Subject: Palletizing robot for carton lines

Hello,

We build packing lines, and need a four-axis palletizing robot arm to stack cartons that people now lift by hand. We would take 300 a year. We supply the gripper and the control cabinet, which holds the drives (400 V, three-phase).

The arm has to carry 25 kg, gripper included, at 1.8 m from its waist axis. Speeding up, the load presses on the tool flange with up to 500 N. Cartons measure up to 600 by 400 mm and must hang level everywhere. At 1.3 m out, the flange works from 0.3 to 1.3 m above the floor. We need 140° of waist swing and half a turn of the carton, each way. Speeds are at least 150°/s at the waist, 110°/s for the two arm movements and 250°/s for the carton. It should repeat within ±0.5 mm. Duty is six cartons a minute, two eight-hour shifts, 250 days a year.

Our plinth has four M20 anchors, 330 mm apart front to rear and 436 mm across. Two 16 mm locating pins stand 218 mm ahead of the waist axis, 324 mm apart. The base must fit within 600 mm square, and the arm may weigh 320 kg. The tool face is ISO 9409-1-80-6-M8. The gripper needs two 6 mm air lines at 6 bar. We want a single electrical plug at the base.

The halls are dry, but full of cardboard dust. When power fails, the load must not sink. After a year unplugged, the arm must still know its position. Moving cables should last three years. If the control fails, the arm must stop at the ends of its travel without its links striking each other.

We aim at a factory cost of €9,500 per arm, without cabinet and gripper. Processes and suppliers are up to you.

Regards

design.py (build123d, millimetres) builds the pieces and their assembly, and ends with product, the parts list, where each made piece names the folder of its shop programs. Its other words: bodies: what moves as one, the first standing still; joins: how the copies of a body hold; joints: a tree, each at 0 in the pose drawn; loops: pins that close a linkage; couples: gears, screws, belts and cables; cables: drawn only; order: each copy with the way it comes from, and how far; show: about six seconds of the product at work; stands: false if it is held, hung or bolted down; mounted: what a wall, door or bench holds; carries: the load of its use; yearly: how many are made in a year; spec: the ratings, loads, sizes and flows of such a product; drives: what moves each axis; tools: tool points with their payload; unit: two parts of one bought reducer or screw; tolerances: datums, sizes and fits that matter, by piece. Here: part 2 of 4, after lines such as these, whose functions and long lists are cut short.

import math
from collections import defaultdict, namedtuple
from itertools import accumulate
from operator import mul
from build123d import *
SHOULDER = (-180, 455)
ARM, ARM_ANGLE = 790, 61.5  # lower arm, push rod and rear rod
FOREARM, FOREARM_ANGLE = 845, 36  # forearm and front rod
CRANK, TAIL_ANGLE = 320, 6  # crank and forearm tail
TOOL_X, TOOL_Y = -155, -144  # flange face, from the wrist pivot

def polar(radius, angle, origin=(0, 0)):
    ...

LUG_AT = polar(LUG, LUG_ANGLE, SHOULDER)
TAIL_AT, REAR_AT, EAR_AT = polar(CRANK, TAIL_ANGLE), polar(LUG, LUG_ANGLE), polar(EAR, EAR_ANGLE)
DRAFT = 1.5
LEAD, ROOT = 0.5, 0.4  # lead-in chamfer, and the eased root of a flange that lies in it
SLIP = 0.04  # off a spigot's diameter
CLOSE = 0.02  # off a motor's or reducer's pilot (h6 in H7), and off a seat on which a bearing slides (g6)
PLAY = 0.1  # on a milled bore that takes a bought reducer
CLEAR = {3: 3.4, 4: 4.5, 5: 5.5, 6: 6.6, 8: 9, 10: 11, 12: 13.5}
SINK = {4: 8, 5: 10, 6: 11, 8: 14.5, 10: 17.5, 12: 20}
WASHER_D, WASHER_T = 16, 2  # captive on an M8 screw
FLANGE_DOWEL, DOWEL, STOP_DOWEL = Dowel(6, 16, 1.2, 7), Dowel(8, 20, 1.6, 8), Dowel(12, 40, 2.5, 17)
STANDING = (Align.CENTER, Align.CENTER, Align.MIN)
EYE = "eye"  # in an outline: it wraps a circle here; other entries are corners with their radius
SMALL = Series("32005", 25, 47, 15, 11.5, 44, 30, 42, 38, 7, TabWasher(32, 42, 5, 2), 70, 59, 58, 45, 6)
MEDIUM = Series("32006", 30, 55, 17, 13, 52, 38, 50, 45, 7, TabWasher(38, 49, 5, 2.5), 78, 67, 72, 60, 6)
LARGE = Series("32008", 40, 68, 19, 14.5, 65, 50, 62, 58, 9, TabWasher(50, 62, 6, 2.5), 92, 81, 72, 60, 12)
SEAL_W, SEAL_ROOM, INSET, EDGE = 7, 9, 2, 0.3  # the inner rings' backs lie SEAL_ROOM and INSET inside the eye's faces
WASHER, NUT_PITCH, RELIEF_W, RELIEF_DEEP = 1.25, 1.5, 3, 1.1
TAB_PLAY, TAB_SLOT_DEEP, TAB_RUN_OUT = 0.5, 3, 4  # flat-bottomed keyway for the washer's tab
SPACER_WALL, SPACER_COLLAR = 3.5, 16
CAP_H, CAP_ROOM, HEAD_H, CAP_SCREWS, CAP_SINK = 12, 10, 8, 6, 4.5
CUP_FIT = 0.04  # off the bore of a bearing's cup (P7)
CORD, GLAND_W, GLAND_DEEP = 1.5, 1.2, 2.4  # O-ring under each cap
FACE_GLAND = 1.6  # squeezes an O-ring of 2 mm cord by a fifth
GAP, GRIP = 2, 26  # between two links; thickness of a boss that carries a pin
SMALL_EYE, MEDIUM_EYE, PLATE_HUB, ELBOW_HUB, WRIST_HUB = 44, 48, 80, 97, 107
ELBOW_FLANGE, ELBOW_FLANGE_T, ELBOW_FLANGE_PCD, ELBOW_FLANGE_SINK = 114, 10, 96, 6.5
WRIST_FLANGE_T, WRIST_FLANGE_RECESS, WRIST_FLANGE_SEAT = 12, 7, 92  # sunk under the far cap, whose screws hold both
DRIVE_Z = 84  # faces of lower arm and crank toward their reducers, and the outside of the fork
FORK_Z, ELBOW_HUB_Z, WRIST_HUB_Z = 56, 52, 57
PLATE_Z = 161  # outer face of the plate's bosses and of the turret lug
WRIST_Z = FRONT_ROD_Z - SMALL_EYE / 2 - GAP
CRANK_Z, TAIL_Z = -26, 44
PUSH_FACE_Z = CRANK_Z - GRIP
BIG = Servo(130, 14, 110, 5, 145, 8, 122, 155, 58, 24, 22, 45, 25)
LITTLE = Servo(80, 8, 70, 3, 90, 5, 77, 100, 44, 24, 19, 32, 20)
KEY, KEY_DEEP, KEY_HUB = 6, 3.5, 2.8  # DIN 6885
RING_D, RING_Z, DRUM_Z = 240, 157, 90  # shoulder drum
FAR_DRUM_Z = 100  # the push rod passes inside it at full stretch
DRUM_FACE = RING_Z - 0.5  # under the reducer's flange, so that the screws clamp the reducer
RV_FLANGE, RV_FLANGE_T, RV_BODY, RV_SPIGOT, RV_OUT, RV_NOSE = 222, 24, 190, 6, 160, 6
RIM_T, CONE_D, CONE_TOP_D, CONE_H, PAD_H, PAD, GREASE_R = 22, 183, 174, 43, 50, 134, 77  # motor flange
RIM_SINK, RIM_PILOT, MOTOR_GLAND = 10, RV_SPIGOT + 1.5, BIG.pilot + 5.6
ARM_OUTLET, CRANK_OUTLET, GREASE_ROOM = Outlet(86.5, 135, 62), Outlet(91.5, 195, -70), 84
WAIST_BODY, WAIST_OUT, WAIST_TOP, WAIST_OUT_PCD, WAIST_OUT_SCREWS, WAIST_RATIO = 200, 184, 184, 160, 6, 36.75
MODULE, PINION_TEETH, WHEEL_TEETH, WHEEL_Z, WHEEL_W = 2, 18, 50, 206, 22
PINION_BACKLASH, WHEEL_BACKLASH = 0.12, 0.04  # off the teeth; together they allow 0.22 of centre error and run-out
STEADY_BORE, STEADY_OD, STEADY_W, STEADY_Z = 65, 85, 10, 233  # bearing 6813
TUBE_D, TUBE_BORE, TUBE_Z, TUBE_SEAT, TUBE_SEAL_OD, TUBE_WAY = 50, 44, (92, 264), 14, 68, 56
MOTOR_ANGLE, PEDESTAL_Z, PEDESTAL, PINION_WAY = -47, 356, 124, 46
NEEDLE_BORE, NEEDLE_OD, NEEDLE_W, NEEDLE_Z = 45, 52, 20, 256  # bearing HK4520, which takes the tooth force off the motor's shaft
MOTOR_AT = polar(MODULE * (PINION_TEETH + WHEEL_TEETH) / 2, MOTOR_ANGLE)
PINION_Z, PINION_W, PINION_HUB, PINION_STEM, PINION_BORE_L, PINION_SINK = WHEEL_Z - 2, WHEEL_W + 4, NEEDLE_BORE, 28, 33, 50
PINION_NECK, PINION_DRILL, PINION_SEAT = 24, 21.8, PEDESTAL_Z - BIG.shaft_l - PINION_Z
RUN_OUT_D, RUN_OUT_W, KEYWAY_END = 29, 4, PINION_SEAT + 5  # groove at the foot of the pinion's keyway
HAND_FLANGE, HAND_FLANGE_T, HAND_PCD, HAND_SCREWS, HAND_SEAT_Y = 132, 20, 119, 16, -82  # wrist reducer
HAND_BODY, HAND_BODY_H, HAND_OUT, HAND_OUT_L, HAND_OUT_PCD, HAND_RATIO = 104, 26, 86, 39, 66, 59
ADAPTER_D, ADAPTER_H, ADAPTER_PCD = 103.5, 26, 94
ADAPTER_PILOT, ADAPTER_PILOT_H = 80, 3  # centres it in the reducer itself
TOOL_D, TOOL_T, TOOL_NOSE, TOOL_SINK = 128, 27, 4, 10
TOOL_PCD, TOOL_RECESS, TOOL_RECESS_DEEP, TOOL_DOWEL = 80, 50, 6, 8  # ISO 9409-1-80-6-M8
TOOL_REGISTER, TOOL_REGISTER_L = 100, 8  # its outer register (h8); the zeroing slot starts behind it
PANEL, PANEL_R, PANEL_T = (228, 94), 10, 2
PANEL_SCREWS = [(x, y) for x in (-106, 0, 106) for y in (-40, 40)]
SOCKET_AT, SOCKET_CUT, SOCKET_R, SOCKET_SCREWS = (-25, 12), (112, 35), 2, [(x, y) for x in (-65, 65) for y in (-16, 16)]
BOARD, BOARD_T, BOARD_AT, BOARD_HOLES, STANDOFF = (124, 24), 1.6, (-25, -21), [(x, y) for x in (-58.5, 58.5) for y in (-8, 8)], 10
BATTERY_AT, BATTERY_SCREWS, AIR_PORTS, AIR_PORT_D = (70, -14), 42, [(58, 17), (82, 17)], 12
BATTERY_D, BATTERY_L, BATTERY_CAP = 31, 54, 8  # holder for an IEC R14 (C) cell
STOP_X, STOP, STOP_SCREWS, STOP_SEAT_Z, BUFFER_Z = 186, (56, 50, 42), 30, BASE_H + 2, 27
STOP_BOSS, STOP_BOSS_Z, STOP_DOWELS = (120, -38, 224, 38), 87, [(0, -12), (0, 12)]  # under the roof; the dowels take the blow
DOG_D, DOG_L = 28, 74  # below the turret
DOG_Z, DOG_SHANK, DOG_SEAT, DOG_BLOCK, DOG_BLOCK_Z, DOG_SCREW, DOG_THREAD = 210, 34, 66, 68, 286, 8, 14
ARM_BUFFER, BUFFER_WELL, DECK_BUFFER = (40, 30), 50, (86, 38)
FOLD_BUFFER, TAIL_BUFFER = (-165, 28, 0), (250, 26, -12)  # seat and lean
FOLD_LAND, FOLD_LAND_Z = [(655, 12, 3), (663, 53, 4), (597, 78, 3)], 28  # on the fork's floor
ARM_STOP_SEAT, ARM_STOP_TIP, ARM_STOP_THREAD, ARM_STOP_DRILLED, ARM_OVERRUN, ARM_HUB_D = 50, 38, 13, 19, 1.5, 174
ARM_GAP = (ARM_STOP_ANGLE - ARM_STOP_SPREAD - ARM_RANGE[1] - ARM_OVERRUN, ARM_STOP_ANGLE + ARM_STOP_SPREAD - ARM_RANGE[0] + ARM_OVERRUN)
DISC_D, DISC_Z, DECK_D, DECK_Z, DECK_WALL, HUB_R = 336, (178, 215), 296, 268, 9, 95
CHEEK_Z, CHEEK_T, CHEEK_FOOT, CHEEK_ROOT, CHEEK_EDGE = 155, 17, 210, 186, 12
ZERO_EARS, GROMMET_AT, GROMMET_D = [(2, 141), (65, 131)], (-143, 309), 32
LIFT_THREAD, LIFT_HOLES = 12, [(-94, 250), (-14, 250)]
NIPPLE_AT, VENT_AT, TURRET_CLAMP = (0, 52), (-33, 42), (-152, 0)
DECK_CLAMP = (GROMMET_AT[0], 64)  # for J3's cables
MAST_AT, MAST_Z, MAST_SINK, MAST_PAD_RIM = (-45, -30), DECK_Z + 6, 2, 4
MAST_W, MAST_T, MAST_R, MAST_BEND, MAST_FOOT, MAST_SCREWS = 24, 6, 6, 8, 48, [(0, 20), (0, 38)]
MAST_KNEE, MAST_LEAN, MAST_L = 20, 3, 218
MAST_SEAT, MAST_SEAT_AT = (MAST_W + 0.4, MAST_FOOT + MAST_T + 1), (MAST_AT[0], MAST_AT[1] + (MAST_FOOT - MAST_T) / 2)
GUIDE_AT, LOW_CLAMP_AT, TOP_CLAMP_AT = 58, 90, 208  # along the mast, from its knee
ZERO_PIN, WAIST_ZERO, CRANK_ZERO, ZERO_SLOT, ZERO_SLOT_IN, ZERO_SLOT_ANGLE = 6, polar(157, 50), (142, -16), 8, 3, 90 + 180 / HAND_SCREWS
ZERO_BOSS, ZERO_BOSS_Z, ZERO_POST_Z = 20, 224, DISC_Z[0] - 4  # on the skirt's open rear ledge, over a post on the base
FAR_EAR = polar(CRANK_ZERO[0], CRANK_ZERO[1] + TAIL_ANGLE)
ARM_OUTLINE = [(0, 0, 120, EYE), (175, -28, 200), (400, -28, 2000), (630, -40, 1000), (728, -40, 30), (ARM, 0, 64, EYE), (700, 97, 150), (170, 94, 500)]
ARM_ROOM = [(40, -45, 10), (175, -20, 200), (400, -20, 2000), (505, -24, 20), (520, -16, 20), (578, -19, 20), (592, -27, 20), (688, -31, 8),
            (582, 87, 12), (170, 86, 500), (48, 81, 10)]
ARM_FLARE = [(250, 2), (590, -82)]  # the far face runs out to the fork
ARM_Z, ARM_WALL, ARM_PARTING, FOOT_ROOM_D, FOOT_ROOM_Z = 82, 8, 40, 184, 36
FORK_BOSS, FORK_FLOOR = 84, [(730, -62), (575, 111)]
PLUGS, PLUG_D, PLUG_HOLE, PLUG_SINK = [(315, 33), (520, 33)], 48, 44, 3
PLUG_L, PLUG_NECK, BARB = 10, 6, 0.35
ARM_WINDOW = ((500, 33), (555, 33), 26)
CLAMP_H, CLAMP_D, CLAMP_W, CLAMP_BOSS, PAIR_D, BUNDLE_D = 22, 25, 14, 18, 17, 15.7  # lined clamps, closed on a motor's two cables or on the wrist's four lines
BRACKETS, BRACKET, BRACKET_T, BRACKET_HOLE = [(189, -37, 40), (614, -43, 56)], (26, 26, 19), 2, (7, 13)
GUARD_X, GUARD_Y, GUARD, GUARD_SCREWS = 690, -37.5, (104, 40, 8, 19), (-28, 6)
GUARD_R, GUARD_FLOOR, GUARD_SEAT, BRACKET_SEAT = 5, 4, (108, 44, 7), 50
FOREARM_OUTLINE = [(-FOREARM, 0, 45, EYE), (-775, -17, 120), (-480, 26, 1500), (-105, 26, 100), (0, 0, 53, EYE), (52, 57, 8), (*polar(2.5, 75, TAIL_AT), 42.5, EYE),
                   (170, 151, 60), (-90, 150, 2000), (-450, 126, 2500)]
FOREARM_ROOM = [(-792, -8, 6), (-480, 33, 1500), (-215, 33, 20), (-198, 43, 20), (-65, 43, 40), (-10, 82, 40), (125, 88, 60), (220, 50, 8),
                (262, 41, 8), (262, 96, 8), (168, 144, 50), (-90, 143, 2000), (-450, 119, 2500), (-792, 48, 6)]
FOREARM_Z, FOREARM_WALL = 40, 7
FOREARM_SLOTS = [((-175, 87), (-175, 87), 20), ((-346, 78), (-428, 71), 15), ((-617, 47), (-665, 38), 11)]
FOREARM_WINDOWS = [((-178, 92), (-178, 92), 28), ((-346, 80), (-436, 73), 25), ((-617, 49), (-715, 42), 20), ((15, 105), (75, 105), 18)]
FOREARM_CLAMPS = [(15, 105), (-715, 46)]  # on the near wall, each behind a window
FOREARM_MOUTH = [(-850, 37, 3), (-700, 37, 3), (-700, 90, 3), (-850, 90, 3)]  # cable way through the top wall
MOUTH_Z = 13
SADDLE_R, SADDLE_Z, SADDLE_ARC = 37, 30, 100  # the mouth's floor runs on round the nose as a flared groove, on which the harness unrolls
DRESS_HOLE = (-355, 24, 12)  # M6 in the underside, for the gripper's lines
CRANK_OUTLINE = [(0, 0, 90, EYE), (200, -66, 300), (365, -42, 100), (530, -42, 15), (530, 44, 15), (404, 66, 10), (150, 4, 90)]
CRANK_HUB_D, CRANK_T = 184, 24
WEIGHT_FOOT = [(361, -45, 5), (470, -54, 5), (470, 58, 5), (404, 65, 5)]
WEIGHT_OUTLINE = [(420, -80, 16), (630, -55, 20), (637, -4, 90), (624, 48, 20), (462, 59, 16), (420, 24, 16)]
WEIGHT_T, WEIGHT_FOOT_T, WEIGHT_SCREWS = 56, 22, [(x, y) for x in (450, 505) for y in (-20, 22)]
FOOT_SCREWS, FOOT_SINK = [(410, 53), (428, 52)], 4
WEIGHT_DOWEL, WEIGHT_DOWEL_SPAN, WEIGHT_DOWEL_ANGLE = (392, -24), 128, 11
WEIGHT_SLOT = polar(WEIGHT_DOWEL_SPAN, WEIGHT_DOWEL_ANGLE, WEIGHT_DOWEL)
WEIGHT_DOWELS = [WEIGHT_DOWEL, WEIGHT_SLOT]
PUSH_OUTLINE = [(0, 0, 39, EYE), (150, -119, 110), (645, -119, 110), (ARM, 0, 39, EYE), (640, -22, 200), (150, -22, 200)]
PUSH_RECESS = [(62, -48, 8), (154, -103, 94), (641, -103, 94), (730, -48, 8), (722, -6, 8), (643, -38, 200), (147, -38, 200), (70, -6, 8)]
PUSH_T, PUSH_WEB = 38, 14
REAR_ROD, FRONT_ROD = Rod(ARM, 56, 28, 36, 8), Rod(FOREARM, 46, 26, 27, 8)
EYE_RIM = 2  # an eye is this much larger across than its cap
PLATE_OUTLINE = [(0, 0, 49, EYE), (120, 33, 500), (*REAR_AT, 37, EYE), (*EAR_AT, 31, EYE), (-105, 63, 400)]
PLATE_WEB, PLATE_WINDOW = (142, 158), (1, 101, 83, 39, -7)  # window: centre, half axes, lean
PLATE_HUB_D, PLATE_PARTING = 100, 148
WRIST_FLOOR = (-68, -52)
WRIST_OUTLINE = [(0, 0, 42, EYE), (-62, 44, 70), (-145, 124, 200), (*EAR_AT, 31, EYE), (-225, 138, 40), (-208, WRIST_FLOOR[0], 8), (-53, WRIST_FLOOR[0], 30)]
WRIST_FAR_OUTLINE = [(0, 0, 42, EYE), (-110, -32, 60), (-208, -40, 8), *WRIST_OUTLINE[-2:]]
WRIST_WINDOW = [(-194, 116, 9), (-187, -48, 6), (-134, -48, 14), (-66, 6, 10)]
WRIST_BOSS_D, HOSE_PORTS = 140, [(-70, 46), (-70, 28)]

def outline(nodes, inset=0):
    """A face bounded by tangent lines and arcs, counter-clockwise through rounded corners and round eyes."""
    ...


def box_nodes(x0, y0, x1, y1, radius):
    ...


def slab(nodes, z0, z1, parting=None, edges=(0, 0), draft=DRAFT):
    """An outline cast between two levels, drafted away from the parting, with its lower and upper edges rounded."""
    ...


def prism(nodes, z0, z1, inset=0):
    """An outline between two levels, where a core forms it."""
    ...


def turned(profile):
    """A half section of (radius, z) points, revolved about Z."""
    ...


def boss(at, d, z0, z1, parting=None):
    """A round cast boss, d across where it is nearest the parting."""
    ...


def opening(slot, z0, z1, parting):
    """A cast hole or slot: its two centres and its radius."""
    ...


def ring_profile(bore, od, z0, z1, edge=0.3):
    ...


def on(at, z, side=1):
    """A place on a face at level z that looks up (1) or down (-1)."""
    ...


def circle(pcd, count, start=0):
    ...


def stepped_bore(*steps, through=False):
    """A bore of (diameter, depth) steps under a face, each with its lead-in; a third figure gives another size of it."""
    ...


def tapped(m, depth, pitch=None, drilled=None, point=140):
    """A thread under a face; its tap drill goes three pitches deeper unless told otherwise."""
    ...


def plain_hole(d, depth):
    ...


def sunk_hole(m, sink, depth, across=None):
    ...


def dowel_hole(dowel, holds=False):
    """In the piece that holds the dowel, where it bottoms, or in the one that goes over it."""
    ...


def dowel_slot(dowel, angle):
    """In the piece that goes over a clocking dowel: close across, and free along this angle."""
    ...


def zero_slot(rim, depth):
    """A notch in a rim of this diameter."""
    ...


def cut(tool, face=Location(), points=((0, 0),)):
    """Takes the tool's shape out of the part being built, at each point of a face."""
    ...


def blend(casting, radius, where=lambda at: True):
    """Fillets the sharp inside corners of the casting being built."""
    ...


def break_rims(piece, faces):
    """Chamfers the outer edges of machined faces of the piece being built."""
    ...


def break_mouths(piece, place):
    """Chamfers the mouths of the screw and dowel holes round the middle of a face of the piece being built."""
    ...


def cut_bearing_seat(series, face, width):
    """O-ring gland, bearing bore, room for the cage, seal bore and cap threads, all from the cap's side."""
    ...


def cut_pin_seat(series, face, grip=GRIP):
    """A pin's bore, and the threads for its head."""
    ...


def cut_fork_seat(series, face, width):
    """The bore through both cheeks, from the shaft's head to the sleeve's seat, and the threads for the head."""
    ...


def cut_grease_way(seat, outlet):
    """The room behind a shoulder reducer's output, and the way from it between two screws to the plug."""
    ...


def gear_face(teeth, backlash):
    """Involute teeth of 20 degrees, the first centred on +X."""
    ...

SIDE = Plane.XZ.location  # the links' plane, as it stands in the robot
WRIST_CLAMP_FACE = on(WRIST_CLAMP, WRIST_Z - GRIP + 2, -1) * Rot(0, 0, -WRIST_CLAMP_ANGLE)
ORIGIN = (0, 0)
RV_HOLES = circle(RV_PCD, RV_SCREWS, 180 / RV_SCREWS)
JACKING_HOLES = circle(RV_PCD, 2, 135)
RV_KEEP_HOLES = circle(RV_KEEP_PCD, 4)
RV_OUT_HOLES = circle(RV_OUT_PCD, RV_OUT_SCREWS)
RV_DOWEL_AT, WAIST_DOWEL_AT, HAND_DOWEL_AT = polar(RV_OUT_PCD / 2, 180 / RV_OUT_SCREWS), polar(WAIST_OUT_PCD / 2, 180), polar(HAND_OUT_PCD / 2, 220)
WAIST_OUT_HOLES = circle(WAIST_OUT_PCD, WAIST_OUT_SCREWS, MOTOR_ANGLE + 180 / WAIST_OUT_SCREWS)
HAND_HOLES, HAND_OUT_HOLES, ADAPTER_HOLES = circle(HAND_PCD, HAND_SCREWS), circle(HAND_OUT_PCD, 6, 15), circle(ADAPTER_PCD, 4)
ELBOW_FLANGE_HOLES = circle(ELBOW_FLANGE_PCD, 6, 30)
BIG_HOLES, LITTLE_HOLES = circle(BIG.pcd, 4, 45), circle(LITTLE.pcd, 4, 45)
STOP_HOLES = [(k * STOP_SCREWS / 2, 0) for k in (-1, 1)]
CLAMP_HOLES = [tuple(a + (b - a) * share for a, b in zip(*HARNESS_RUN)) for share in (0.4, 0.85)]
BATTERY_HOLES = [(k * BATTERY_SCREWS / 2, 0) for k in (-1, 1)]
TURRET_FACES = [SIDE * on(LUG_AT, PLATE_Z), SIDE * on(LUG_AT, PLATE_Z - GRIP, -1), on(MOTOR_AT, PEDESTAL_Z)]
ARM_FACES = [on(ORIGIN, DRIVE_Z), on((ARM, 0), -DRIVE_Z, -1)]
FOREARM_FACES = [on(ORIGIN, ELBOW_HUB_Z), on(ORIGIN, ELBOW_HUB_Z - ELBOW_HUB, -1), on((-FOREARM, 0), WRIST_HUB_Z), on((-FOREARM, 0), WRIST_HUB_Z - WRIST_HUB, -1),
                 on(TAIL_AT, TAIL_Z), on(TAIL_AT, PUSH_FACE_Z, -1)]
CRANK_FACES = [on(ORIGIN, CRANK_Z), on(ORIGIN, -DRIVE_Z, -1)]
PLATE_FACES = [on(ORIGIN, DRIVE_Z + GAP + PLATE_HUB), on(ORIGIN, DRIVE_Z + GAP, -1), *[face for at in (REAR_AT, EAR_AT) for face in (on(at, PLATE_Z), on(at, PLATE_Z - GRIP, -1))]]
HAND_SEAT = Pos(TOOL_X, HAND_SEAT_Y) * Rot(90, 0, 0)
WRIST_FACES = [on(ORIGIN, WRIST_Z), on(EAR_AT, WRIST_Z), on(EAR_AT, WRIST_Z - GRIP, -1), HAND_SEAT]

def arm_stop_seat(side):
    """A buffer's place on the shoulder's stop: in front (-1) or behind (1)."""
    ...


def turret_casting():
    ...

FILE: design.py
def make_turret():
    low, roof, seat = DISC_Z[0], STEADY_Z - 1, PEDESTAL_Z - NEEDLE_Z
    with BuildPart() as turret:
        add(turret_casting())
        break_rims(turret, TURRET_FACES)
        cut(stepped_bore((WAIST_OUT + PLAY, WAIST_TOP - low)), on(ORIGIN, low, -1))
        cut(stepped_bore((STEADY_OD, STEADY_W + 1), (STEADY_OD - 6, TUBE_Z[1] - TUBE_SEAT - roof), (TUBE_D, TUBE_Z[1] - roof), (TUBE_BORE, DECK_Z - roof)), on(ORIGIN, roof, -1))
        cut(stepped_bore((BIG.pilot, BIG.pilot_h + 1), (NEEDLE_OD + 3, seat - NEEDLE_W - 1), (NEEDLE_OD, seat), (PINION_WAY, PEDESTAL_Z - WHEEL_Z + 8)), on(MOTOR_AT, PEDESTAL_Z))
        cut(tapped(8, 19), on(MOTOR_AT, PEDESTAL_Z), BIG_HOLES)
        cut(sunk_hole(12, PEDESTAL_Z - WAIST_TOP - 70, PEDESTAL_Z - low), on(ORIGIN, PEDESTAL_Z), WAIST_OUT_HOLES)
        cut(tapped(6, 9, drilled=DECK_Z - roof + 1), on(NIPPLE_AT, DECK_Z))
        cut(tapped(10, 11, pitch=1, drilled=DECK_Z - roof + 1), on(VENT_AT, DECK_Z))
        cut(tapped(6, 10), on(TURRET_CLAMP, DOG_BLOCK_Z))
        cut(tapped(6, 10), on(DECK_CLAMP, GROMMET_AT[1] - CLAMP_H))
        with BuildSketch(Plane(on(MAST_SEAT_AT, MAST_Z))):
            RectangleRounded(*MAST_SEAT, MAST_R)
        extrude(amount=MAST_SINK, mode=Mode.SUBTRACT)
        cut(tapped(6, 13), on(MAST_AT, MAST_Z), MAST_SCREWS)
        cut(dowel_slot(DOWEL, 0), on(WAIST_DOWEL_AT, WAIST_TOP, -1))
        cut(plain_hole(ZERO_PIN, ZERO_BOSS_Z - low), on(WAIST_ZERO, ZERO_BOSS_Z))
        cut(tapped(8, 13), on(DECK_BUFFER, DECK_Z))
        cut(stepped_bore((DOG_SHANK, DOG_SEAT)), on((-STOP_X, 0), DOG_Z, -1))
        cut(sunk_hole(DOG_SCREW, 2, DOG_BLOCK_Z - DOG_Z), on((-STOP_X, 0), DOG_BLOCK_Z))
        for side in (1, -1):
            ring, recess = SIDE * on(SHOULDER, side * DRUM_FACE, side), RV_FLANGE_T + DRUM_FACE - RING_Z
            cut(stepped_bore((RV_FLANGE + 1, recess), (RV_BODY + PLAY, DRUM_FACE - DRUM_Z)), ring)
            cut(tapped(8, 22), ring * Pos(0, 0, -recess), RV_HOLES)
            cut(tapped(5, 14), ring * Pos(0, 0, -recess), RV_KEEP_HOLES)
            cut(tapped(8, ARM_STOP_THREAD, drilled=ARM_STOP_DRILLED, point=118), SIDE * arm_stop_seat(side))
            cut(stepped_bore((GROMMET_D, CHEEK_T)), SIDE * on(GROMMET_AT, side * CHEEK_Z, side))
            for at in LIFT_HOLES:
                cut(stepped_bore((LIFT_THREAD, CHEEK_T + 1)), SIDE * on(at, side * CHEEK_Z, side))
        cut(plain_hole(ZERO_PIN, 14), SIDE * on(SHOULDER, DRUM_Z + 14), ZERO_EARS)
        cut(plain_hole(ZERO_PIN, CHEEK_Z - FAR_DRUM_Z), SIDE * on(SHOULDER, -FAR_DRUM_Z), [FAR_EAR])
        cut_pin_seat(MEDIUM, SIDE * on(LUG_AT, PLATE_Z - GRIP, -1))
    return turret.part


def motor_flange_casting():
    with BuildPart() as flange:
        with BuildSketch(Plane.XZ) as section:
            Polygon((78, 0), (RING_D / 2, 0), (RING_D / 2 - 0.5, RIM_T), (CONE_D / 2, RIM_T), (CONE_TOP_D / 2, CONE_H), (0, CONE_H), (0, 33), (50, 33), align=None)
            fillet([v for v in section.vertices() if v.X > 1 and v.Y > 1], 2.5)
        revolve(axis=Axis.Z)
        add(slab(box_nodes(-PAD / 2, -PAD / 2, PAD / 2, PAD / 2, 26), CONE_H, PAD_H, CONE_H))
        blend(flange, 3)
    return flange.part


def make_motor_flange():
    with BuildPart() as flange:
        add(motor_flange_casting())
        cut(stepped_bore((RV_BODY, RIM_PILOT)), on(ORIGIN, 0, -1))
        cut(stepped_bore((MOTOR_GLAND, FACE_GLAND, EDGE), (BIG.pilot, PAD_H, EDGE)), on(ORIGIN, PAD_H))
        cut(tapped(8, 19), on(ORIGIN, PAD_H), BIG_HOLES)
        cut(sunk_hole(8, RIM_SINK, RIM_T, WASHER_D + 1), on(ORIGIN, RIM_T), RV_HOLES)
        cut(plain_hole(6, RIM_T), on(ORIGIN, RIM_T), JACKING_HOLES)
        cut(tapped(10, 11, pitch=1, drilled=CONE_H), on((0, GREASE_R), CONE_H))
        cut(tapped(6, 9, drilled=CONE_H), on((0, -GREASE_R), CONE_H))
        break_rims(flange, [on(ORIGIN, 0, -1), on(ORIGIN, PAD_H)])
        break_mouths(flange, on(ORIGIN, RIM_T))
    return flange.part


def arm_flare(lift):
    """All that lies beyond the lower arm's far face, moved in by lift."""
    (x0, z0), (x1, z1) = ARM_FLARE
    side = outline([(-200, -200, 1), (1000, -200, 1), (1000, z1 + lift, 1), (x1, z1 + lift, 400), (x0, z0 + lift, 400), (-200, z0 + lift, 1)])
    with BuildPart() as beyond:
        extrude(side.moved(SIDE), amount=200, both=True)
    return beyond.part


def lower_arm_body():
    with BuildPart() as body:
        add(slab(ARM_OUTLINE, -ARM_Z - 4, ARM_Z, ARM_PARTING, (0, 15), draft=1.1))
        cut(arm_flare(0))
        far = [f for f in body.faces() if f.normal_at().Z < -0.5]
        fillet([e for f in far for e in f.edges() if sum(e in g.edges() for g in far) == 1], 10)
    return body.part


def lower_arm_room():
    """The hollow of the lower arm, open at the foot and at the cable window"""
    with BuildPart() as room:
        add(slab(ARM_ROOM, -ARM_Z, ARM_Z - ARM_WALL, ARM_PARTING, (0, 7), draft=1.1))
        cut(arm_flare(ARM_WALL))
        cut(boss(ORIGIN, RV_OUT + 10, FOOT_ROOM_Z, ARM_Z, ARM_Z))
        add(boss(ORIGIN, FOOT_ROOM_D, -30, FOOT_ROOM_Z, ARM_PARTING))
        add(opening(ARM_WINDOW, -ARM_Z - 25, 0, 0))
    return room.part


def fork_gap():
    (rear, _), (_, front) = FORK_FLOOR
    with BuildPart() as gap:
        with BuildSketch():
            Polygon(*FORK_FLOOR[::-1], (rear, -90), (ARM + 110, -90), (ARM + 110, front), align=None)
        extrude(amount=FORK_Z, both=True)
        fillet(gap.faces().sort_by(Axis.X)[0].edges().filter_by(Plane.XY), 8)
        cut(prism(FOLD_LAND, -FOLD_LAND_Z, FOLD_LAND_Z))
    return gap.part


def lower_arm_casting():
    with BuildPart() as arm:
        add(lower_arm_body())
        # The gap in the hub's rim, in which the shoulder's stop stands
        cut(slab([(*ORIGIN, 5), *[(*polar(RING_D, angle), 5) for angle in (ARM_GAP[0], 180, ARM_GAP[1])]], 0, DRIVE_Z, ARM_PARTING, draft=-DRAFT))
        add(boss(ORIGIN, ARM_HUB_D, 0, DRIVE_Z, ARM_PARTING))
        blend(arm, 3, lambda at: abs(at.Z - ARM_PARTING) < FOOT_ROOM_Z and math.hypot(at.X, at.Y) < ARM_HUB_D / 2)
        add(boss((ARM, 0), FORK_BOSS, -DRIVE_Z, ARM_PARTING, ARM_PARTING))
        for x, y, z in BRACKETS:
            add(slab(box_nodes(x - 16, y - 2, x + 16, y + 14, 3), ARM_PARTING - 15, z + 14, ARM_PARTING))
        cut(lower_arm_room())
        cut(fork_gap())
    return arm.part


def arm_back(x, y, z):
    """A place on the lower arm's rear wall."""
    return Pos(x, y, z) * Rot(90, 0, 0)


def buffer_seat(x, y, lean):
    """A place under the forearm."""
    return Pos(x, y) * Rot(0, 0, lean) * Rot(90, 0, 0)


def make_lower_arm():
    with BuildPart() as arm:
        add(lower_arm_casting())
        break_rims(arm, ARM_FACES)
        cut(stepped_bore((RV_OUT + PLAY, RV_NOSE)), on(ORIGIN, DRIVE_Z))
        cut(tapped(12, 31), on(ORIGIN, DRIVE_Z - RV_NOSE), RV_OUT_HOLES)
        cut(dowel_hole(DOWEL), on(ORIGIN, DRIVE_Z - RV_NOSE), [RV_DOWEL_AT])
        cut_grease_way(on(ORIGIN, DRIVE_Z - RV_NOSE), ARM_OUTLET)
        cut_fork_seat(LARGE, on((ARM, 0), -DRIVE_Z, -1), 2 * DRIVE_Z - ELBOW_FLANGE_T)
        cut(plain_hole(ELBOW_FLANGE + 1, ELBOW_FLANGE_T), on((ARM, 0), DRIVE_Z))
        cut(tapped(6, 14, drilled=19), on((ARM, 0), DRIVE_Z - ELBOW_FLANGE_T), ELBOW_FLANGE_HOLES)
        cut(stepped_bore((PLUG_D + 1, PLUG_SINK), (PLUG_HOLE, ARM_WALL + 1)), on(ORIGIN, ARM_Z), PLUGS)
        for x, y, z in BRACKETS:
            cut(plain_hole(BRACKET_SEAT, 5), arm_back(x, y - 5, z))
            cut(plain_hole(5, 20), arm_back(x, y, z))
        with BuildSketch(Plane(arm_back(GUARD_X, GUARD_Y, 0))):
            RectangleRounded(*GUARD_SEAT)
        extrude(amount=8, mode=Mode.SUBTRACT)
        cut(tapped(6, 10), on(ORIGIN, -ARM_Z, -1), [(x, -y) for x, y in CLAMP_HOLES])
        cut(tapped(6, 10), on(ORIGIN, FOOT_ROOM_Z, -1))
        # A pin through the turret's front ear and this hole sets the arm upright for zeroing
        cut(plain_hole(ZERO_PIN, ARM_WALL + 1), on((ZERO_EARS[0][1], -ZERO_EARS[0][0]), ARM_Z))
        cut(tapped(5, 12), arm_back(GUARD_X, GUARD_Y, 0), [(x, 0) for x in GUARD_SCREWS])
    return arm.part


def harness_saddle():
    with BuildPart() as saddle:
        with BuildSketch(Plane.YZ) as section:
            half = [(SADDLE_R - LEAD, MOUTH_Z + 2), (SADDLE_R + 9, SADDLE_Z), (SADDLE_R + 25, SADDLE_Z)]
            Polygon(*[(r, -z) for r, z in half], (SADDLE_R + 26, 0), *half[::-1], align=None)
            fillet(section.vertices().group_by(Axis.X)[0], 15)
        revolve(axis=Axis.Z, revolution_arc=SADDLE_ARC)
    return saddle.part.moved(Pos(-FOREARM, 0))


def forearm_room():
    """The hollow of the forearm with all its openings."""
    inner, out = FOREARM_Z - FOREARM_WALL, FOREARM_Z + 20
    with BuildPart() as room:
        add(slab(FOREARM_ROOM, -inner, inner, edges=(4, 4)))
        cut(boss(ORIGIN, 16, CLAMP_H, inner, inner), points=FOREARM_CLAMPS)
        add([opening(slot, inner - 6, out, inner - 6) for slot in FOREARM_SLOTS])
        add([opening(slot, -out, 6 - inner, 6 - inner) for slot in FOREARM_WINDOWS])
        add(slab(FOREARM_MOUTH, -MOUTH_Z, MOUTH_Z))
        add(harness_saddle())
    return room.part


def forearm_body():
    with BuildPart() as body:
        add(slab(FOREARM_OUTLINE, -FOREARM_Z, FOREARM_Z, edges=(10, 10)))
        add(boss(ORIGIN, LARGE.cap + 8, ELBOW_HUB_Z - ELBOW_HUB, ELBOW_HUB_Z, 0))
        add(boss((-FOREARM, 0), MEDIUM.cap + 5, WRIST_HUB_Z - WRIST_HUB, WRIST_HUB_Z, 0))
        add(boss(TAIL_AT, MEDIUM.head + 6, PUSH_FACE_Z, TAIL_Z, 0))
        blend(body, 3)
    return body.part

def make_forearm():
    with BuildPart() as forearm:
        add(forearm_body())
        break_rims(forearm, FOREARM_FACES)
        cut(forearm_room())
        cut_bearing_seat(LARGE, on(ORIGIN, ELBOW_HUB_Z - ELBOW_HUB, -1), ELBOW_HUB)
        cut_bearing_seat(MEDIUM, on((-FOREARM, 0), WRIST_HUB_Z - WRIST_HUB, -1), WRIST_HUB)
        cut_pin_seat(MEDIUM, on(TAIL_AT, TAIL_Z), TAIL_Z - PUSH_FACE_Z)
        for at in FOREARM_CLAMPS:
            cut(tapped(6, 10), on(at, CLAMP_H, -1))
        for seat in (FOLD_BUFFER, TAIL_BUFFER):
            cut(plain_hole(BUFFER_WELL, ARM_BUFFER[1]), buffer_seat(*seat) * Pos(0, 0, ARM_BUFFER[1]))
            cut(tapped(8, 13, drilled=22), buffer_seat(*seat))
        cut(plain_hole(6, 2 * FOREARM_WALL), arm_back(*DRESS_HOLE))
    return forearm.part


def crank_dish():
    """The hollow of the crank's hub"""
    with BuildPart() as dish:
        with BuildSketch(Plane.XZ) as section:
            Polygon((0, 0), (76, 0), (70, -14), (48, -18), (36, -29), (0, -29), align=None)
            fillet([v for v in section.vertices() if v.X > 1 and v.Y < -1], 6)
        revolve(axis=Axis.Z)
    return dish.part.moved(Pos(0, 0, CRANK_Z))


def crank_casting():
    with BuildPart() as crank:
        add(slab(CRANK_OUTLINE, CRANK_Z - CRANK_T, CRANK_Z, CRANK_Z, (5, 0)))
        add(boss(ORIGIN, CRANK_HUB_D, -DRIVE_Z, CRANK_Z, CRANK_Z))
        blend(crank, 5)
        add(boss((CRANK, 0), 66, PUSH_FACE_Z, CRANK_Z, CRANK_Z))
        blend(crank, 1.5)
        cut(crank_dish())
    return crank.part


def make_crank():
    with BuildPart() as crank:
        add(crank_casting())
        break_rims(crank, CRANK_FACES)
        cut(stepped_bore((RV_OUT + PLAY, RV_NOSE)), on(ORIGIN, -DRIVE_Z, -1))
        cut(tapped(12, 21), on(ORIGIN, RV_NOSE - DRIVE_Z, -1), RV_OUT_HOLES)
        cut(dowel_hole(DOWEL), on(ORIGIN, RV_NOSE - DRIVE_Z, -1), [RV_DOWEL_AT])
        cut_grease_way(on(ORIGIN, RV_NOSE - DRIVE_Z, -1), CRANK_OUTLET)
        cut(plain_hole(ZERO_PIN, CRANK_T), on(polar(*CRANK_ZERO), CRANK_Z))
        cut_pin_seat(MEDIUM, on((CRANK, 0), CRANK_Z))
        cut(dowel_hole(DOWEL, holds=True), on(ORIGIN, CRANK_Z), WEIGHT_DOWELS)
        cut(tapped(5, 14), on(ORIGIN, CRANK_Z), FOOT_SCREWS)
        cut(sunk_hole(12, 13, CRANK_T), on(ORIGIN, CRANK_Z - CRANK_T, -1), [(x, -y) for x, y in WEIGHT_SCREWS])
    return crank.part


def counterweight_casting():
    with BuildPart() as weight:
        add(slab(WEIGHT_OUTLINE, 0, WEIGHT_T, 0, (0, 12)))
        add(slab(WEIGHT_FOOT, 0, WEIGHT_FOOT_T, 0, (0, 3)))
        blend(weight, 5)
    return weight.part


def make_counterweight():
    with BuildPart() as weight:
        add(counterweight_casting())
        break_rims(weight, [on(ORIGIN, 0, -1)])
        cut(tapped(12, 22), on(ORIGIN, 0, -1), [(x, -y) for x, y in WEIGHT_SCREWS])
        cut(dowel_hole(DOWEL), on(WEIGHT_DOWEL, 0, -1))
        cut(dowel_slot(DOWEL, -WEIGHT_DOWEL_ANGLE), on(WEIGHT_SLOT, 0, -1))
        cut(sunk_hole(5, FOOT_SINK, WEIGHT_FOOT_T), on(ORIGIN, WEIGHT_FOOT_T), FOOT_SCREWS)
    return weight.part


def link_casting(series, eye, length, edge, recess, thick, web):
    """A rod of I section between two bearing eyes."""
    with BuildPart() as rod:
        add(slab(edge, -thick / 2, thick / 2, edges=(3, 3)))
        cut(slab(recess, web / 2, thick / 2, thick / 2, (4, 0), draft=8))
        cut(slab(recess, -thick / 2, -web / 2, -thick / 2, (0, 4), draft=8))
        fillet([e for end in (0, -1) for e in rod.faces().sort_by(Axis.Z)[end].inner_wires()[0].edges()], 2)
        add([boss((x, 0), series.cap + EYE_RIM, -eye / 2, eye / 2) for x in (0, length)])
        blend(rod, 4)
    return rod.part


def levelling_rod_casting(rod, series, eye):
    half, radius = rod.width / 2, series.cap / 2 - 1
    neck = series.cap * 0.7
    edge = [(0, 0, radius, EYE), (neck, -half, 60), (rod.length - neck, -half, 60), (rod.length, 0, radius, EYE), (rod.length - neck, half, 60), (neck, half, 60)]
    recess = box_nodes(neck + 5, -rod.recess / 2, rod.length - neck - 5, rod.recess / 2, 8)
    return link_casting(series, eye, rod.length, edge, recess, rod.thick, rod.web)


def push_rod_casting():
    return link_casting(MEDIUM, MEDIUM_EYE, ARM, PUSH_OUTLINE, PUSH_RECESS, PUSH_T, PUSH_WEB)


def eye_faces(length, eye):
    return [on((x, 0), side * eye / 2, side) for x in (0, length) for side in (1, -1)]


def make_push_rod():
    with BuildPart() as rod:
        add(push_rod_casting())
        for x in (0, ARM):
            cut_bearing_seat(MEDIUM, on((x, 0), -MEDIUM_EYE / 2, -1), MEDIUM_EYE)
        break_rims(rod, eye_faces(ARM, MEDIUM_EYE))
    return rod.part


def make_rear_rod():
    with BuildPart() as rod:
        add(levelling_rod_casting(REAR_ROD, MEDIUM, MEDIUM_EYE))
        for x in (0, ARM):
            cut_bearing_seat(MEDIUM, on((x, 0), MEDIUM_EYE / 2), MEDIUM_EYE)
        break_rims(rod, eye_faces(ARM, MEDIUM_EYE))
    return rod.part


def make_front_rod():
    with BuildPart() as rod:
        add(levelling_rod_casting(FRONT_ROD, SMALL, SMALL_EYE))
        for x, side in ((0, 1), (FOREARM, -1)):
            cut_bearing_seat(SMALL, on((x, 0), side * SMALL_EYE / 2, side), SMALL_EYE)
        break_rims(rod, eye_faces(FOREARM, SMALL_EYE))
    return rod.part


def triangle_plate_casting():
    back, front = PLATE_WEB
    x, y, long, short, lean = PLATE_WINDOW
    with BuildPart() as plate:
        add(slab(PLATE_OUTLINE, back, front, PLATE_PARTING, (3, 4)))
        for level, draft in ((back, 0.5), (PLATE_PARTING, 0), (front, 0.5)):
            with BuildSketch(Plane.XY.offset(level)):
                with Locations((x, y)):
                    Ellipse(long + draft, short + draft, rotation=lean)
        loft(ruled=True, mode=Mode.SUBTRACT)
        fillet([e for end in (0, -1) for e in plate.faces().sort_by(Axis.Z)[end].inner_wires()[0].edges()], 3)
        add(boss(ORIGIN, PLATE_HUB_D, DRIVE_Z + GAP, DRIVE_Z + GAP + PLATE_HUB, PLATE_PARTING))
        blend(plate, 4)
        add(boss(REAR_AT, MEDIUM.head + 4, PLATE_Z - GRIP, PLATE_Z, PLATE_PARTING))
        add(boss(EAR_AT, SMALL.head + 6, PLATE_Z - GRIP, PLATE_Z, PLATE_PARTING))
        blend(plate, 2.5)
    return plate.part


def make_triangle_plate():
    with BuildPart() as plate:
        add(triangle_plate_casting())
        cut_bearing_seat(LARGE, on(ORIGIN, DRIVE_Z + GAP + PLATE_HUB), PLATE_HUB)
        cut_pin_seat(MEDIUM, on(REAR_AT, PLATE_Z - GRIP, -1))
        cut_pin_seat(SMALL, on(EAR_AT, PLATE_Z))
        break_rims(plate, PLATE_FACES)
    return plate.part


def wrist_level(x, y, z=0):
    """A place in the wrist that looks up."""
    return Pos(x, y, z) * Rot(-90, 0, 0)


def wrist_housing_casting():
    inner, outer = WRIST_Z - GRIP, WRIST_Z
    with BuildPart() as wrist:
        add(slab(WRIST_OUTLINE, inner + 2, outer - 2, inner + 2, (0, 4)))
        cut(slab(WRIST_WINDOW, inner, outer, outer))
        add(slab(WRIST_FAR_OUTLINE, 2 - outer, -inner - 2, -inner - 2, (4, 0)))
        add([boss(ORIGIN, MEDIUM.cap + 3, inner, outer, 0), boss(ORIGIN, MEDIUM.cap + 3, WRIST_FLANGE_T - outer, -inner, 0), boss(EAR_AT, SMALL.head + 6, inner, outer, 0)])
        blend(wrist, 1.8, lambda at: abs(at.Z) > outer - 6)
        with Locations((-129, sum(WRIST_FLOOR) / 2)):
            Box(142, WRIST_FLOOR[1] - WRIST_FLOOR[0], 2 * inner + 4)
        add(plain_hole(WRIST_BOSS_D, WRIST_FLOOR[1] - HAND_SEAT_Y).moved(wrist_level(TOOL_X, WRIST_FLOOR[1])))
    return wrist.part


def make_wrist_housing():
    with BuildPart() as wrist:
        add(wrist_housing_casting())
        break_rims(wrist, WRIST_FACES)
        cut_fork_seat(MEDIUM, on(ORIGIN, WRIST_Z), 2 * WRIST_Z - WRIST_FLANGE_T)
        cut(plain_hole(WRIST_FLANGE_SEAT, WRIST_FLANGE_T), on(ORIGIN, -WRIST_Z, -1))
        cut(plain_hole(4, GRIP), on(ORIGIN, -WRIST_Z, -1), circle(MEDIUM.cap_pcd, CAP_SCREWS))
        cut(tapped(6, 10), WRIST_CLAMP_FACE)
        cut_pin_seat(SMALL, on(EAR_AT, WRIST_Z - GRIP, -1))
        cut(stepped_bore((HAND_BODY + PLAY, WRIST_FLOOR[1] - HAND_SEAT_Y)), HAND_SEAT)
        cut(tapped(5, 13), HAND_SEAT, HAND_HOLES)
        cut(zero_slot(WRIST_BOSS_D, ZERO_SLOT), HAND_SEAT)
        for x, z in HOSE_PORTS:
            cut(plain_hole(8, 20), wrist_level(x, WRIST_FLOOR[1], z))
    return wrist.part


# ================================================================ turned pieces
def spigot_length(series):
    return INSET + series.width - series.cup


def thread_length(series):
    return WASHER + series.nut + 0.75


def pin_profile(series, body, seat, tight=0):
    """Head below z = 0, then the body with the seal's land, the bearing seat (m6) and the nut's thread. A long seat is tight under its first bearing only."""
    head, land, r, end = series.head / 2, series.seal / 2 - 0.01, series.bore / 2 + 0.01, body + seat + thread_length(series)
    tip = (series.bore - CLOSE) / 2 if tight else r
    step = [(r, body + tight), (tip, body + tight + 1)] if tight else []
    return [(0, -HEAD_H), (head - 1, -HEAD_H), (head, 1 - HEAD_H), (head, 0), (land, 0), (land, body - 1.5), (land - 0.5, body), (r, body), *step, (tip, end - 1.2), (tip - 1.2, end), (0, end)]


# Series, length of the body, length of the bearing seat, and of its tight part
FRONT_PIN = (SMALL, GRIP + GAP + SEAL_ROOM, SMALL_EYE - SEAL_ROOM - INSET)
ROD_PIN = (MEDIUM, GRIP + GAP + SEAL_ROOM, MEDIUM_EYE - SEAL_ROOM - INSET)
TAIL_PIN = (MEDIUM, TAIL_Z - PUSH_FACE_Z + GAP + SEAL_ROOM, ROD_PIN[2])
ELBOW_SHAFT = (LARGE, DRIVE_Z - ELBOW_HUB_Z + SEAL_ROOM, ELBOW_HUB_Z - SEAL_ROOM + DRIVE_Z + GAP + PLATE_HUB - INSET, LARGE.width)
WRIST_SHAFT = (MEDIUM, WRIST_Z - WRIST_HUB_Z + SEAL_ROOM, WRIST_HUB_Z - SEAL_ROOM + WRIST_Z - WRIST_FLANGE_RECESS, MEDIUM.width)


def pivot_pin(series, body, seat, tight=0):
    relief, r = body + seat + 1, series.bore / 2
    with BuildPart() as pin:
        add(turned(pin_profile(series, body, seat, tight)))
        cut(turned([(r - RELIEF_DEEP, relief - RELIEF_W), (r + 1, relief - RELIEF_W), (r + 1, relief), (r - RELIEF_DEEP, relief)]))
        with BuildSketch(Plane.YZ.offset(r - TAB_SLOT_DEEP)):  # keyway for the washer's tab
            with Locations((0, body + seat - TAB_RUN_OUT + series.bore / 2)):
                SlotOverall(series.bore, series.washer.tab + TAB_PLAY, rotation=90)
        extrude(amount=2 * TAB_SLOT_DEEP, mode=Mode.SUBTRACT)
        cut(sunk_hole(4, CAP_SINK, HEAD_H), on(ORIGIN, -HEAD_H, -1), circle(series.head_pcd, series.head_screws))
    return pin.part


def make_front_pin():
    return pivot_pin(*FRONT_PIN)


def make_rod_pin():
    return pivot_pin(*ROD_PIN)


def make_tail_pin():
    return pivot_pin(*TAIL_PIN)


def make_elbow_shaft():
    return pivot_pin(*ELBOW_SHAFT)


def make_wrist_shaft():
    return pivot_pin(*WRIST_SHAFT)


def cap_profile(series, closed=True):
    """The flange closes the O-ring's gland, and the spigot stops the outer rings; an open cap carries the second seal of a hub."""
    r, spigot, bore, tip, top = series.cap / 2, (series.od - CUP_FIT - SLIP) / 2, series.cage / 2, -spigot_length(series), CAP_H if closed else HEAD_H
    seat = series.seal_od / 2
    inside = [(0, top), (0, CAP_ROOM), (bore, CAP_ROOM)] if closed else [(seat + LEAD, top), (seat, top - LEAD), (seat, -1), (bore, -1)]
    return [(bore, tip), (spigot - EDGE, tip), (spigot, tip + EDGE), (spigot, 0), (r, 0), (r, top - 1), (r - 1, top), *inside]


def pivot_cap(series, closed=True):
    top = CAP_H if closed else HEAD_H
    with BuildPart() as cap:
        add(turned(cap_profile(series, closed)))
        cut(sunk_hole(4, CAP_SINK, top), on(ORIGIN, top), circle(series.cap_pcd, CAP_SCREWS))
    return cap.part


def make_small_cap():
    return pivot_cap(SMALL)


def make_medium_cap():
    return pivot_cap(MEDIUM)


def make_large_cap():
    return pivot_cap(LARGE)


def make_elbow_seal_carrier():
    return pivot_cap(LARGE, closed=False)


def make_wrist_seal_carrier():
    return pivot_cap(MEDIUM, closed=False)


def spacer_length(series, eye):
    return eye - SEAL_ROOM - INSET - 2 * series.width


def spacer_profile(series, eye):
    return ring_profile(series.od - 2 * SPACER_WALL, series.od - 0.2, 0, spacer_length(series, eye))


def inner_spacer_profile(series, eye):
    """It is faced to suit its outer spacer, which sets the preload; the collar centres it until the shaft is in."""
    length, bore, r, collar = spacer_length(series, eye), (series.bore + 0.3) / 2, series.bore / 2 + SPACER_WALL, series.od / 2 - SPACER_WALL - EDGE
    low, high = (length - SPACER_COLLAR) / 2, (length + SPACER_COLLAR) / 2
    return [(bore + LEAD, 0), (r - LEAD, 0), (r, LEAD), (r, low), (collar, low), (collar, high), (r, high), (r, length - LEAD), (r - LEAD, length), (bore + LEAD, length), (bore, length - LEAD), (bore, LEAD)]


def sleeve_profile(series, body, flange, thick, end):
    """From the cone's back: the body that takes the seal and fits the cheek, the flange, then what stands on it or is sunk in it."""
    bore, r, rim, top, last = series.bore / 2, (series.seal - CLOSE) / 2, flange / 2, body + thick, body + thick + end[-1][1]
    return [(bore + LEAD, 0), (r - LEAD, 0), (r, LEAD), (r, body - ROOT), (r + ROOT, body), (rim - LEAD, body), (rim, body + LEAD), (rim, top - LEAD), (rim - LEAD, top),
            *[(d / 2, top + z) for d, z in end], (bore + LEAD, last), (bore, last - LEAD), (bore, LEAD)]


SMALL_SPACER, MEDIUM_SPACER = spacer_profile(SMALL, SMALL_EYE), spacer_profile(MEDIUM, MEDIUM_EYE)
PLATE_SPACER, ELBOW_SPACER, WRIST_SPACER = spacer_profile(LARGE, PLATE_HUB), spacer_profile(LARGE, ELBOW_HUB), spacer_profile(MEDIUM, WRIST_HUB)
PLATE_INNER, ELBOW_INNER, WRIST_INNER = inner_spacer_profile(LARGE, PLATE_HUB), inner_spacer_profile(LARGE, ELBOW_HUB), inner_spacer_profile(MEDIUM, WRIST_HUB)
ELBOW_SLEEVE_L, WRIST_SLEEVE_L = DRIVE_Z - ELBOW_FLANGE_T - ELBOW_HUB_Z + SEAL_ROOM, WRIST_Z - WRIST_FLANGE_T - WRIST_HUB_Z + SEAL_ROOM
PLATE_LAND, PLATE_LAND_L = LARGE.seal - CLOSE, GAP + SEAL_ROOM
ELBOW_SLEEVE = sleeve_profile(LARGE, ELBOW_SLEEVE_L, ELBOW_FLANGE, ELBOW_FLANGE_T, [(PLATE_LAND + 2 * ROOT, 0), (PLATE_LAND, ROOT), (PLATE_LAND, PLATE_LAND_L - LEAD), (PLATE_LAND - 2 * LEAD, PLATE_LAND_L)])
WRIST_SLEEVE = sleeve_profile(MEDIUM, WRIST_SLEEVE_L, MEDIUM.cap, WRIST_FLANGE_T,
                              [(MEDIUM.od + 2 * GLAND_W, 0), (MEDIUM.od + 2 * GLAND_W, -GLAND_DEEP), (MEDIUM.od + 2 * EDGE, -GLAND_DEEP), (MEDIUM.od, -GLAND_DEEP - EDGE), (MEDIUM.od, -WRIST_FLANGE_RECESS)])
TUBE_L = TUBE_Z[1] - TUBE_Z[0]
# The top is 0.06 tight in the turret; both mouths are eased for the cables
CABLE_TUBE = [(TUBE_BORE / 2 + 1, 0), (TUBE_D / 2 - 0.8, 0), (TUBE_D / 2 - 0.02, 2), (TUBE_D / 2 - 0.02, TUBE_L - TUBE_SEAT - 1), (TUBE_D / 2 + 0.03, TUBE_L - TUBE_SEAT),
              (TUBE_D / 2 + 0.03, TUBE_L - 1.5), (TUBE_D / 2 - LEAD, TUBE_L), (TUBE_BORE / 2 + LEAD, TUBE_L), (TUBE_BORE / 2, TUBE_L - LEAD), (TUBE_BORE / 2, 1)]
# Its barb snaps behind the arm's wall
ARM_PLUG = [(PLUG_HOLE / 2 - 2, -PLUG_L), (PLUG_HOLE / 2 - LEAD, -PLUG_L), (PLUG_HOLE / 2 + BARB, -PLUG_NECK - 1), (PLUG_HOLE / 2 + BARB, -PLUG_NECK), (PLUG_HOLE / 2 + 0.04, -PLUG_NECK),
            (PLUG_HOLE / 2 + 0.04, 0), (PLUG_D / 2, 0), (PLUG_D / 2, PLUG_SINK), (PLUG_D / 2 - 1, PLUG_SINK + 1), (0, PLUG_SINK + 1), (0, -1), (PLUG_HOLE / 2 - 2, -1)]
STOP_DOG = [(0, -DOG_L), (DOG_D / 2 - 1, -DOG_L), (DOG_D / 2, 1 - DOG_L), (DOG_D / 2, -4), ((DOG_SHANK - PLAY) / 2, 2), ((DOG_SHANK - PLAY) / 2, DOG_SEAT - 1),
            (DOG_SHANK / 2 - 1, DOG_SEAT), (0, DOG_SEAT)]
PINION_TIP, PINION_L = MODULE * (PINION_TEETH + 2) / 2, PINION_SEAT + PINION_BORE_L
PINION_BLANK = [(SINK[6] / 2, 0), (PINION_TIP - 1, 0), (PINION_TIP, 1), (PINION_TIP, PINION_W), (PINION_STEM / 2, PINION_W), (PINION_STEM / 2, PINION_W + PINION_NECK),
                (PINION_HUB / 2 - 1, PINION_W + PINION_NECK), (PINION_HUB / 2, PINION_W + PINION_NECK + 1),
                (PINION_HUB / 2, PINION_L - 1), (PINION_HUB / 2 - 1, PINION_L), (BIG.shaft / 2 + LEAD, PINION_L), (BIG.shaft / 2, PINION_L - LEAD),
                (BIG.shaft / 2, KEYWAY_END), (RUN_OUT_D / 2, KEYWAY_END), (RUN_OUT_D / 2, KEYWAY_END - RUN_OUT_W), (PINION_DRILL / 2, KEYWAY_END - RUN_OUT_W), (PINION_DRILL / 2, PINION_SEAT),
                (CLEAR[6] / 2, PINION_SEAT), (CLEAR[6] / 2, PINION_SINK), (SINK[6] / 2, PINION_SINK)]
WRIST_ADAPTER = [(LITTLE.pilot / 2, -ADAPTER_PILOT_H), (ADAPTER_PILOT / 2 - LEAD, -ADAPTER_PILOT_H), ((ADAPTER_PILOT - CLOSE) / 2, LEAD - ADAPTER_PILOT_H), ((ADAPTER_PILOT - CLOSE) / 2, 0),
                 (ADAPTER_D / 2 - LEAD, 0), (ADAPTER_D / 2, LEAD), (ADAPTER_D / 2, ADAPTER_H - LEAD), (ADAPTER_D / 2 - LEAD, ADAPTER_H),
                 (LITTLE.pilot / 2 + LEAD, ADAPTER_H), (LITTLE.pilot / 2, ADAPTER_H - LEAD)]
TOOL_FLANGE = [(TOOL_RECESS / 2 + LEAD, 0), (TOOL_REGISTER / 2 - 1, 0), (TOOL_REGISTER / 2, 1), (TOOL_REGISTER / 2, TOOL_REGISTER_L),
               (TOOL_D / 2 - 1, TOOL_REGISTER_L), (TOOL_D / 2, TOOL_REGISTER_L + 1), (TOOL_D / 2, TOOL_T - 1), (TOOL_D / 2 - 1, TOOL_T), (HAND_OUT / 2 + LEAD, TOOL_T), (HAND_OUT / 2, TOOL_T - LEAD),
               (HAND_OUT / 2, TOOL_T - TOOL_NOSE), (0, TOOL_T - TOOL_NOSE), (0, TOOL_RECESS_DEEP), (TOOL_RECESS / 2, TOOL_RECESS_DEEP), (TOOL_RECESS / 2, LEAD)]


def make_small_spacer():
    return turned(SMALL_SPACER)


def make_medium_spacer():
    return turned(MEDIUM_SPACER)


def make_plate_spacer():
    return turned(PLATE_SPACER)


def make_elbow_spacer():
    return turned(ELBOW_SPACER)


def make_wrist_spacer():
    return turned(WRIST_SPACER)


def make_plate_inner_spacer():
    return turned(PLATE_INNER)


def make_elbow_inner_spacer():
    return turned(ELBOW_INNER)


def make_wrist_inner_spacer():
    return turned(WRIST_INNER)


def make_elbow_sleeve():
    with BuildPart() as sleeve:
        add(turned(ELBOW_SLEEVE))
        cut(sunk_hole(6, ELBOW_FLANGE_SINK, ELBOW_FLANGE_T), on(ORIGIN, ELBOW_SLEEVE_L + ELBOW_FLANGE_T), ELBOW_FLANGE_HOLES)
    return sleeve.part


def make_wrist_sleeve():
    with BuildPart() as sleeve:
        add(turned(WRIST_SLEEVE))
        cut(plain_hole(CLEAR[4], WRIST_FLANGE_T), on(ORIGIN, WRIST_SLEEVE_L + WRIST_FLANGE_T), circle(MEDIUM.cap_pcd, CAP_SCREWS))
    return sleeve.part


def make_cable_tube():
    return turned(CABLE_TUBE)


def make_arm_plug():
    return turned(ARM_PLUG)


def make_stop_dog():
    with BuildPart() as dog:
        add(turned(STOP_DOG))
        cut(tapped(DOG_SCREW, DOG_THREAD), on(ORIGIN, DOG_SEAT))
    return dog.part


def cut_hub_keyway(servo, z0, z1):
    with Locations((0, 0, z0)):
        Box(servo.shaft / 2 + KEY_HUB, KEY, z1 - z0, align=(Align.MIN, Align.CENTER, Align.MIN), mode=Mode.SUBTRACT)


def make_waist_pinion():
    # The flanks are finish hobbed before hardening and not ground
    with BuildPart() as pinion:
        extrude(gear_face(PINION_TEETH, PINION_BACKLASH), amount=PINION_W, dir=(0, 0, 1))
        add(plain_hole(PINION_HUB + 2, PINION_L - PINION_W).moved(Pos(0, 0, PINION_L)))
        add(turned(PINION_BLANK), mode=Mode.INTERSECT)
        cut_hub_keyway(BIG, KEYWAY_END, PINION_L)
    return pinion.part


def make_wrist_adapter():
    with BuildPart() as adapter:
        add(turned(WRIST_ADAPTER))
        cut(sunk_hole(4, ADAPTER_H - 8, ADAPTER_H), on(ORIGIN, ADAPTER_H), ADAPTER_HOLES)
        cut(tapped(5, 14), on(ORIGIN, ADAPTER_H), LITTLE_HOLES)
    return adapter.part


def make_tool_flange():
    with BuildPart() as flange:
        add(turned(TOOL_FLANGE))
        cut(sunk_hole(6, TOOL_SINK, TOOL_T), on(ORIGIN, 0, -1), HAND_OUT_HOLES)
        cut(tapped(8, 14), on(ORIGIN, 0, -1), circle(TOOL_PCD, 6))
        cut(plain_hole(TOOL_DOWEL, TOOL_T), on(ORIGIN, 0, -1), [polar(TOOL_PCD / 2, 30)])
        cut(plain_hole(FLANGE_DOWEL.d, TOOL_T), on(ORIGIN, 0, -1), [HAND_DOWEL_AT])
        cut(zero_slot(TOOL_D, ZERO_SLOT), on(ORIGIN, TOOL_REGISTER_L, -1))
        break_mouths(flange, on(ORIGIN, 0, -1))
    return flange.part


# ================================================================ milled and laser-cut pieces
def stop_side(side):
    return Pos(0, side * STOP[1] / 2, BUFFER_Z) * Rot(-side * 90, 0, 0)


def make_stop_block():
    with BuildPart() as block:
        Box(*STOP, align=STANDING)
        cut(sunk_hole(10, 14, STOP[2]), on(ORIGIN, STOP[2]), STOP_HOLES)
        cut(dowel_hole(STOP_DOWEL), on(ORIGIN, 0, -1), STOP_DOWELS)
        for side in (1, -1):
            cut(tapped(8, 13), stop_side(side))
    return block.part


def make_arm_guard():
    length, width, thin, thick = GUARD
    with BuildPart() as guard:
        with BuildSketch(Plane.XZ):
            Polygon((-length / 2, 0), (length / 2, 0), (length / 2, thick), (-length / 2, thin), align=None)
        extrude(amount=width / 2, both=True)
        fillet(guard.edges().filter_by(Axis.Z), GUARD_R)
        cut(sunk_hole(5, thick - GUARD_FLOOR, thick), on(ORIGIN, thick), [(x, 0) for x in GUARD_SCREWS])
    return guard.part


def make_hose_bracket():
    length, width, height = BRACKET
    with BuildPart() as bracket:
        with BuildSketch(Plane.YZ):
            with Locations((0, height)):
                RectangleRounded(width, 2 * height, 2 * BRACKET_T)
                RectangleRounded(width - 2 * BRACKET_T, 2 * (height - BRACKET_T), BRACKET_T, mode=Mode.SUBTRACT)
                Rectangle(width, height, align=(Align.CENTER, Align.MIN), mode=Mode.SUBTRACT)
        extrude(amount=length / 2, both=True)
        Cylinder(CLEAR[5] / 2, height, mode=Mode.SUBTRACT)
        with Locations((0, 0, BRACKET_HOLE[1])):
            Cylinder(BRACKET_HOLE[0] / 2, width, rotation=(90, 0, 0), mode=Mode.SUBTRACT)
    return bracket.part


def mast_outline(start):
    """The strip seen square to its post, from this height up."""
    half = MAST_W / 2
    mitre, tip = half * math.tan(math.radians(MAST_LEAN / 2)), polar(MAST_L, 90 - MAST_LEAN, (0, MAST_KNEE))
    return [(-half, start, MAST_R), (half, start, MAST_R), (half, MAST_KNEE - mitre, 100),
            *[(*polar(side * half, -MAST_LEAN, tip), MAST_R) for side in (1, -1)], (-half, MAST_KNEE + mitre, 100)]

def make_cable_mast():
    top = MAST_KNEE + MAST_L + MAST_R
    with BuildPart() as mast:
        with BuildSketch(Plane.YZ) as section:
            Polygon((-MAST_T, 0), (MAST_FOOT, 0), (MAST_FOOT, MAST_T), (0, MAST_T), (0, top), (-MAST_T, top), align=None)
            for corner, radius in (((0, MAST_T), MAST_BEND), ((-MAST_T, 0), MAST_BEND + MAST_T)):
                fillet(section.vertices().sort_by_distance(corner)[0], radius)
        extrude(amount=2 * MAST_W, both=True)
        add(prism(mast_outline(-MAST_W), -2 * MAST_FOOT, 2 * MAST_T).moved(SIDE), mode=Mode.INTERSECT)
        fillet(mast.edges().filter_by(Axis.Z).group_by(Axis.Y)[-1], MAST_R)
        cut(plain_hole(CLEAR[6], MAST_T), on(ORIGIN, MAST_T), MAST_SCREWS)
        for along in (GUIDE_AT, LOW_CLAMP_AT, TOP_CLAMP_AT):
            cut(plain_hole(6, MAST_T), mast_face(along, 1))
    return mast.part


def mast_face(along, side):
    """A stud's place on the mast's near (1) or far (-1) face; its X points up the mast."""
    return SIDE * Pos(0, MAST_KNEE, MAST_T / 2) * Rot(0, 0, 90 - MAST_LEAN) * on((along, 0), side * MAST_T / 2, side)


BOARD_POSTS = [(BOARD_AT[0] + x, BOARD_AT[1] + y) for x, y in BOARD_HOLES]
PANEL_HOLES = [(CLEAR[5], PANEL_SCREWS), (CLEAR[4], [(SOCKET_AT[0] + x, SOCKET_AT[1] + y) for x, y in SOCKET_SCREWS]), (AIR_PORT_D + 0.4, AIR_PORTS), (BATTERY_D + 0.5, [BATTERY_AT]),
               (CLEAR[3], BOARD_POSTS + [(BATTERY_AT[0] + x, BATTERY_AT[1]) for x, _ in BATTERY_HOLES])]


def make_connector_plate():
    with BuildPart() as plate:
        with BuildSketch():
            RectangleRounded(*PANEL, PANEL_R)
            with Locations(SOCKET_AT):
                RectangleRounded(*SOCKET_CUT, SOCKET_R, mode=Mode.SUBTRACT)
            for d, points in PANEL_HOLES:
                with Locations(*points):
                    Circle(d / 2, mode=Mode.SUBTRACT)
        extrude(amount=PANEL_T)
    return plate.part


def make_battery_board():
    with BuildPart() as board:
        with BuildSketch():
            Rectangle(*BOARD)
            with Locations(*BOARD_HOLES):
                Circle(1.6, mode=Mode.SUBTRACT)
        extrude(amount=BOARD_T)
    return board.part


# ================================================================ bought parts
def ring(bore, od, z0, z1):
    return turned([(bore / 2, z0), (od / 2, z0), (od / 2, z1), (bore / 2, z1)])
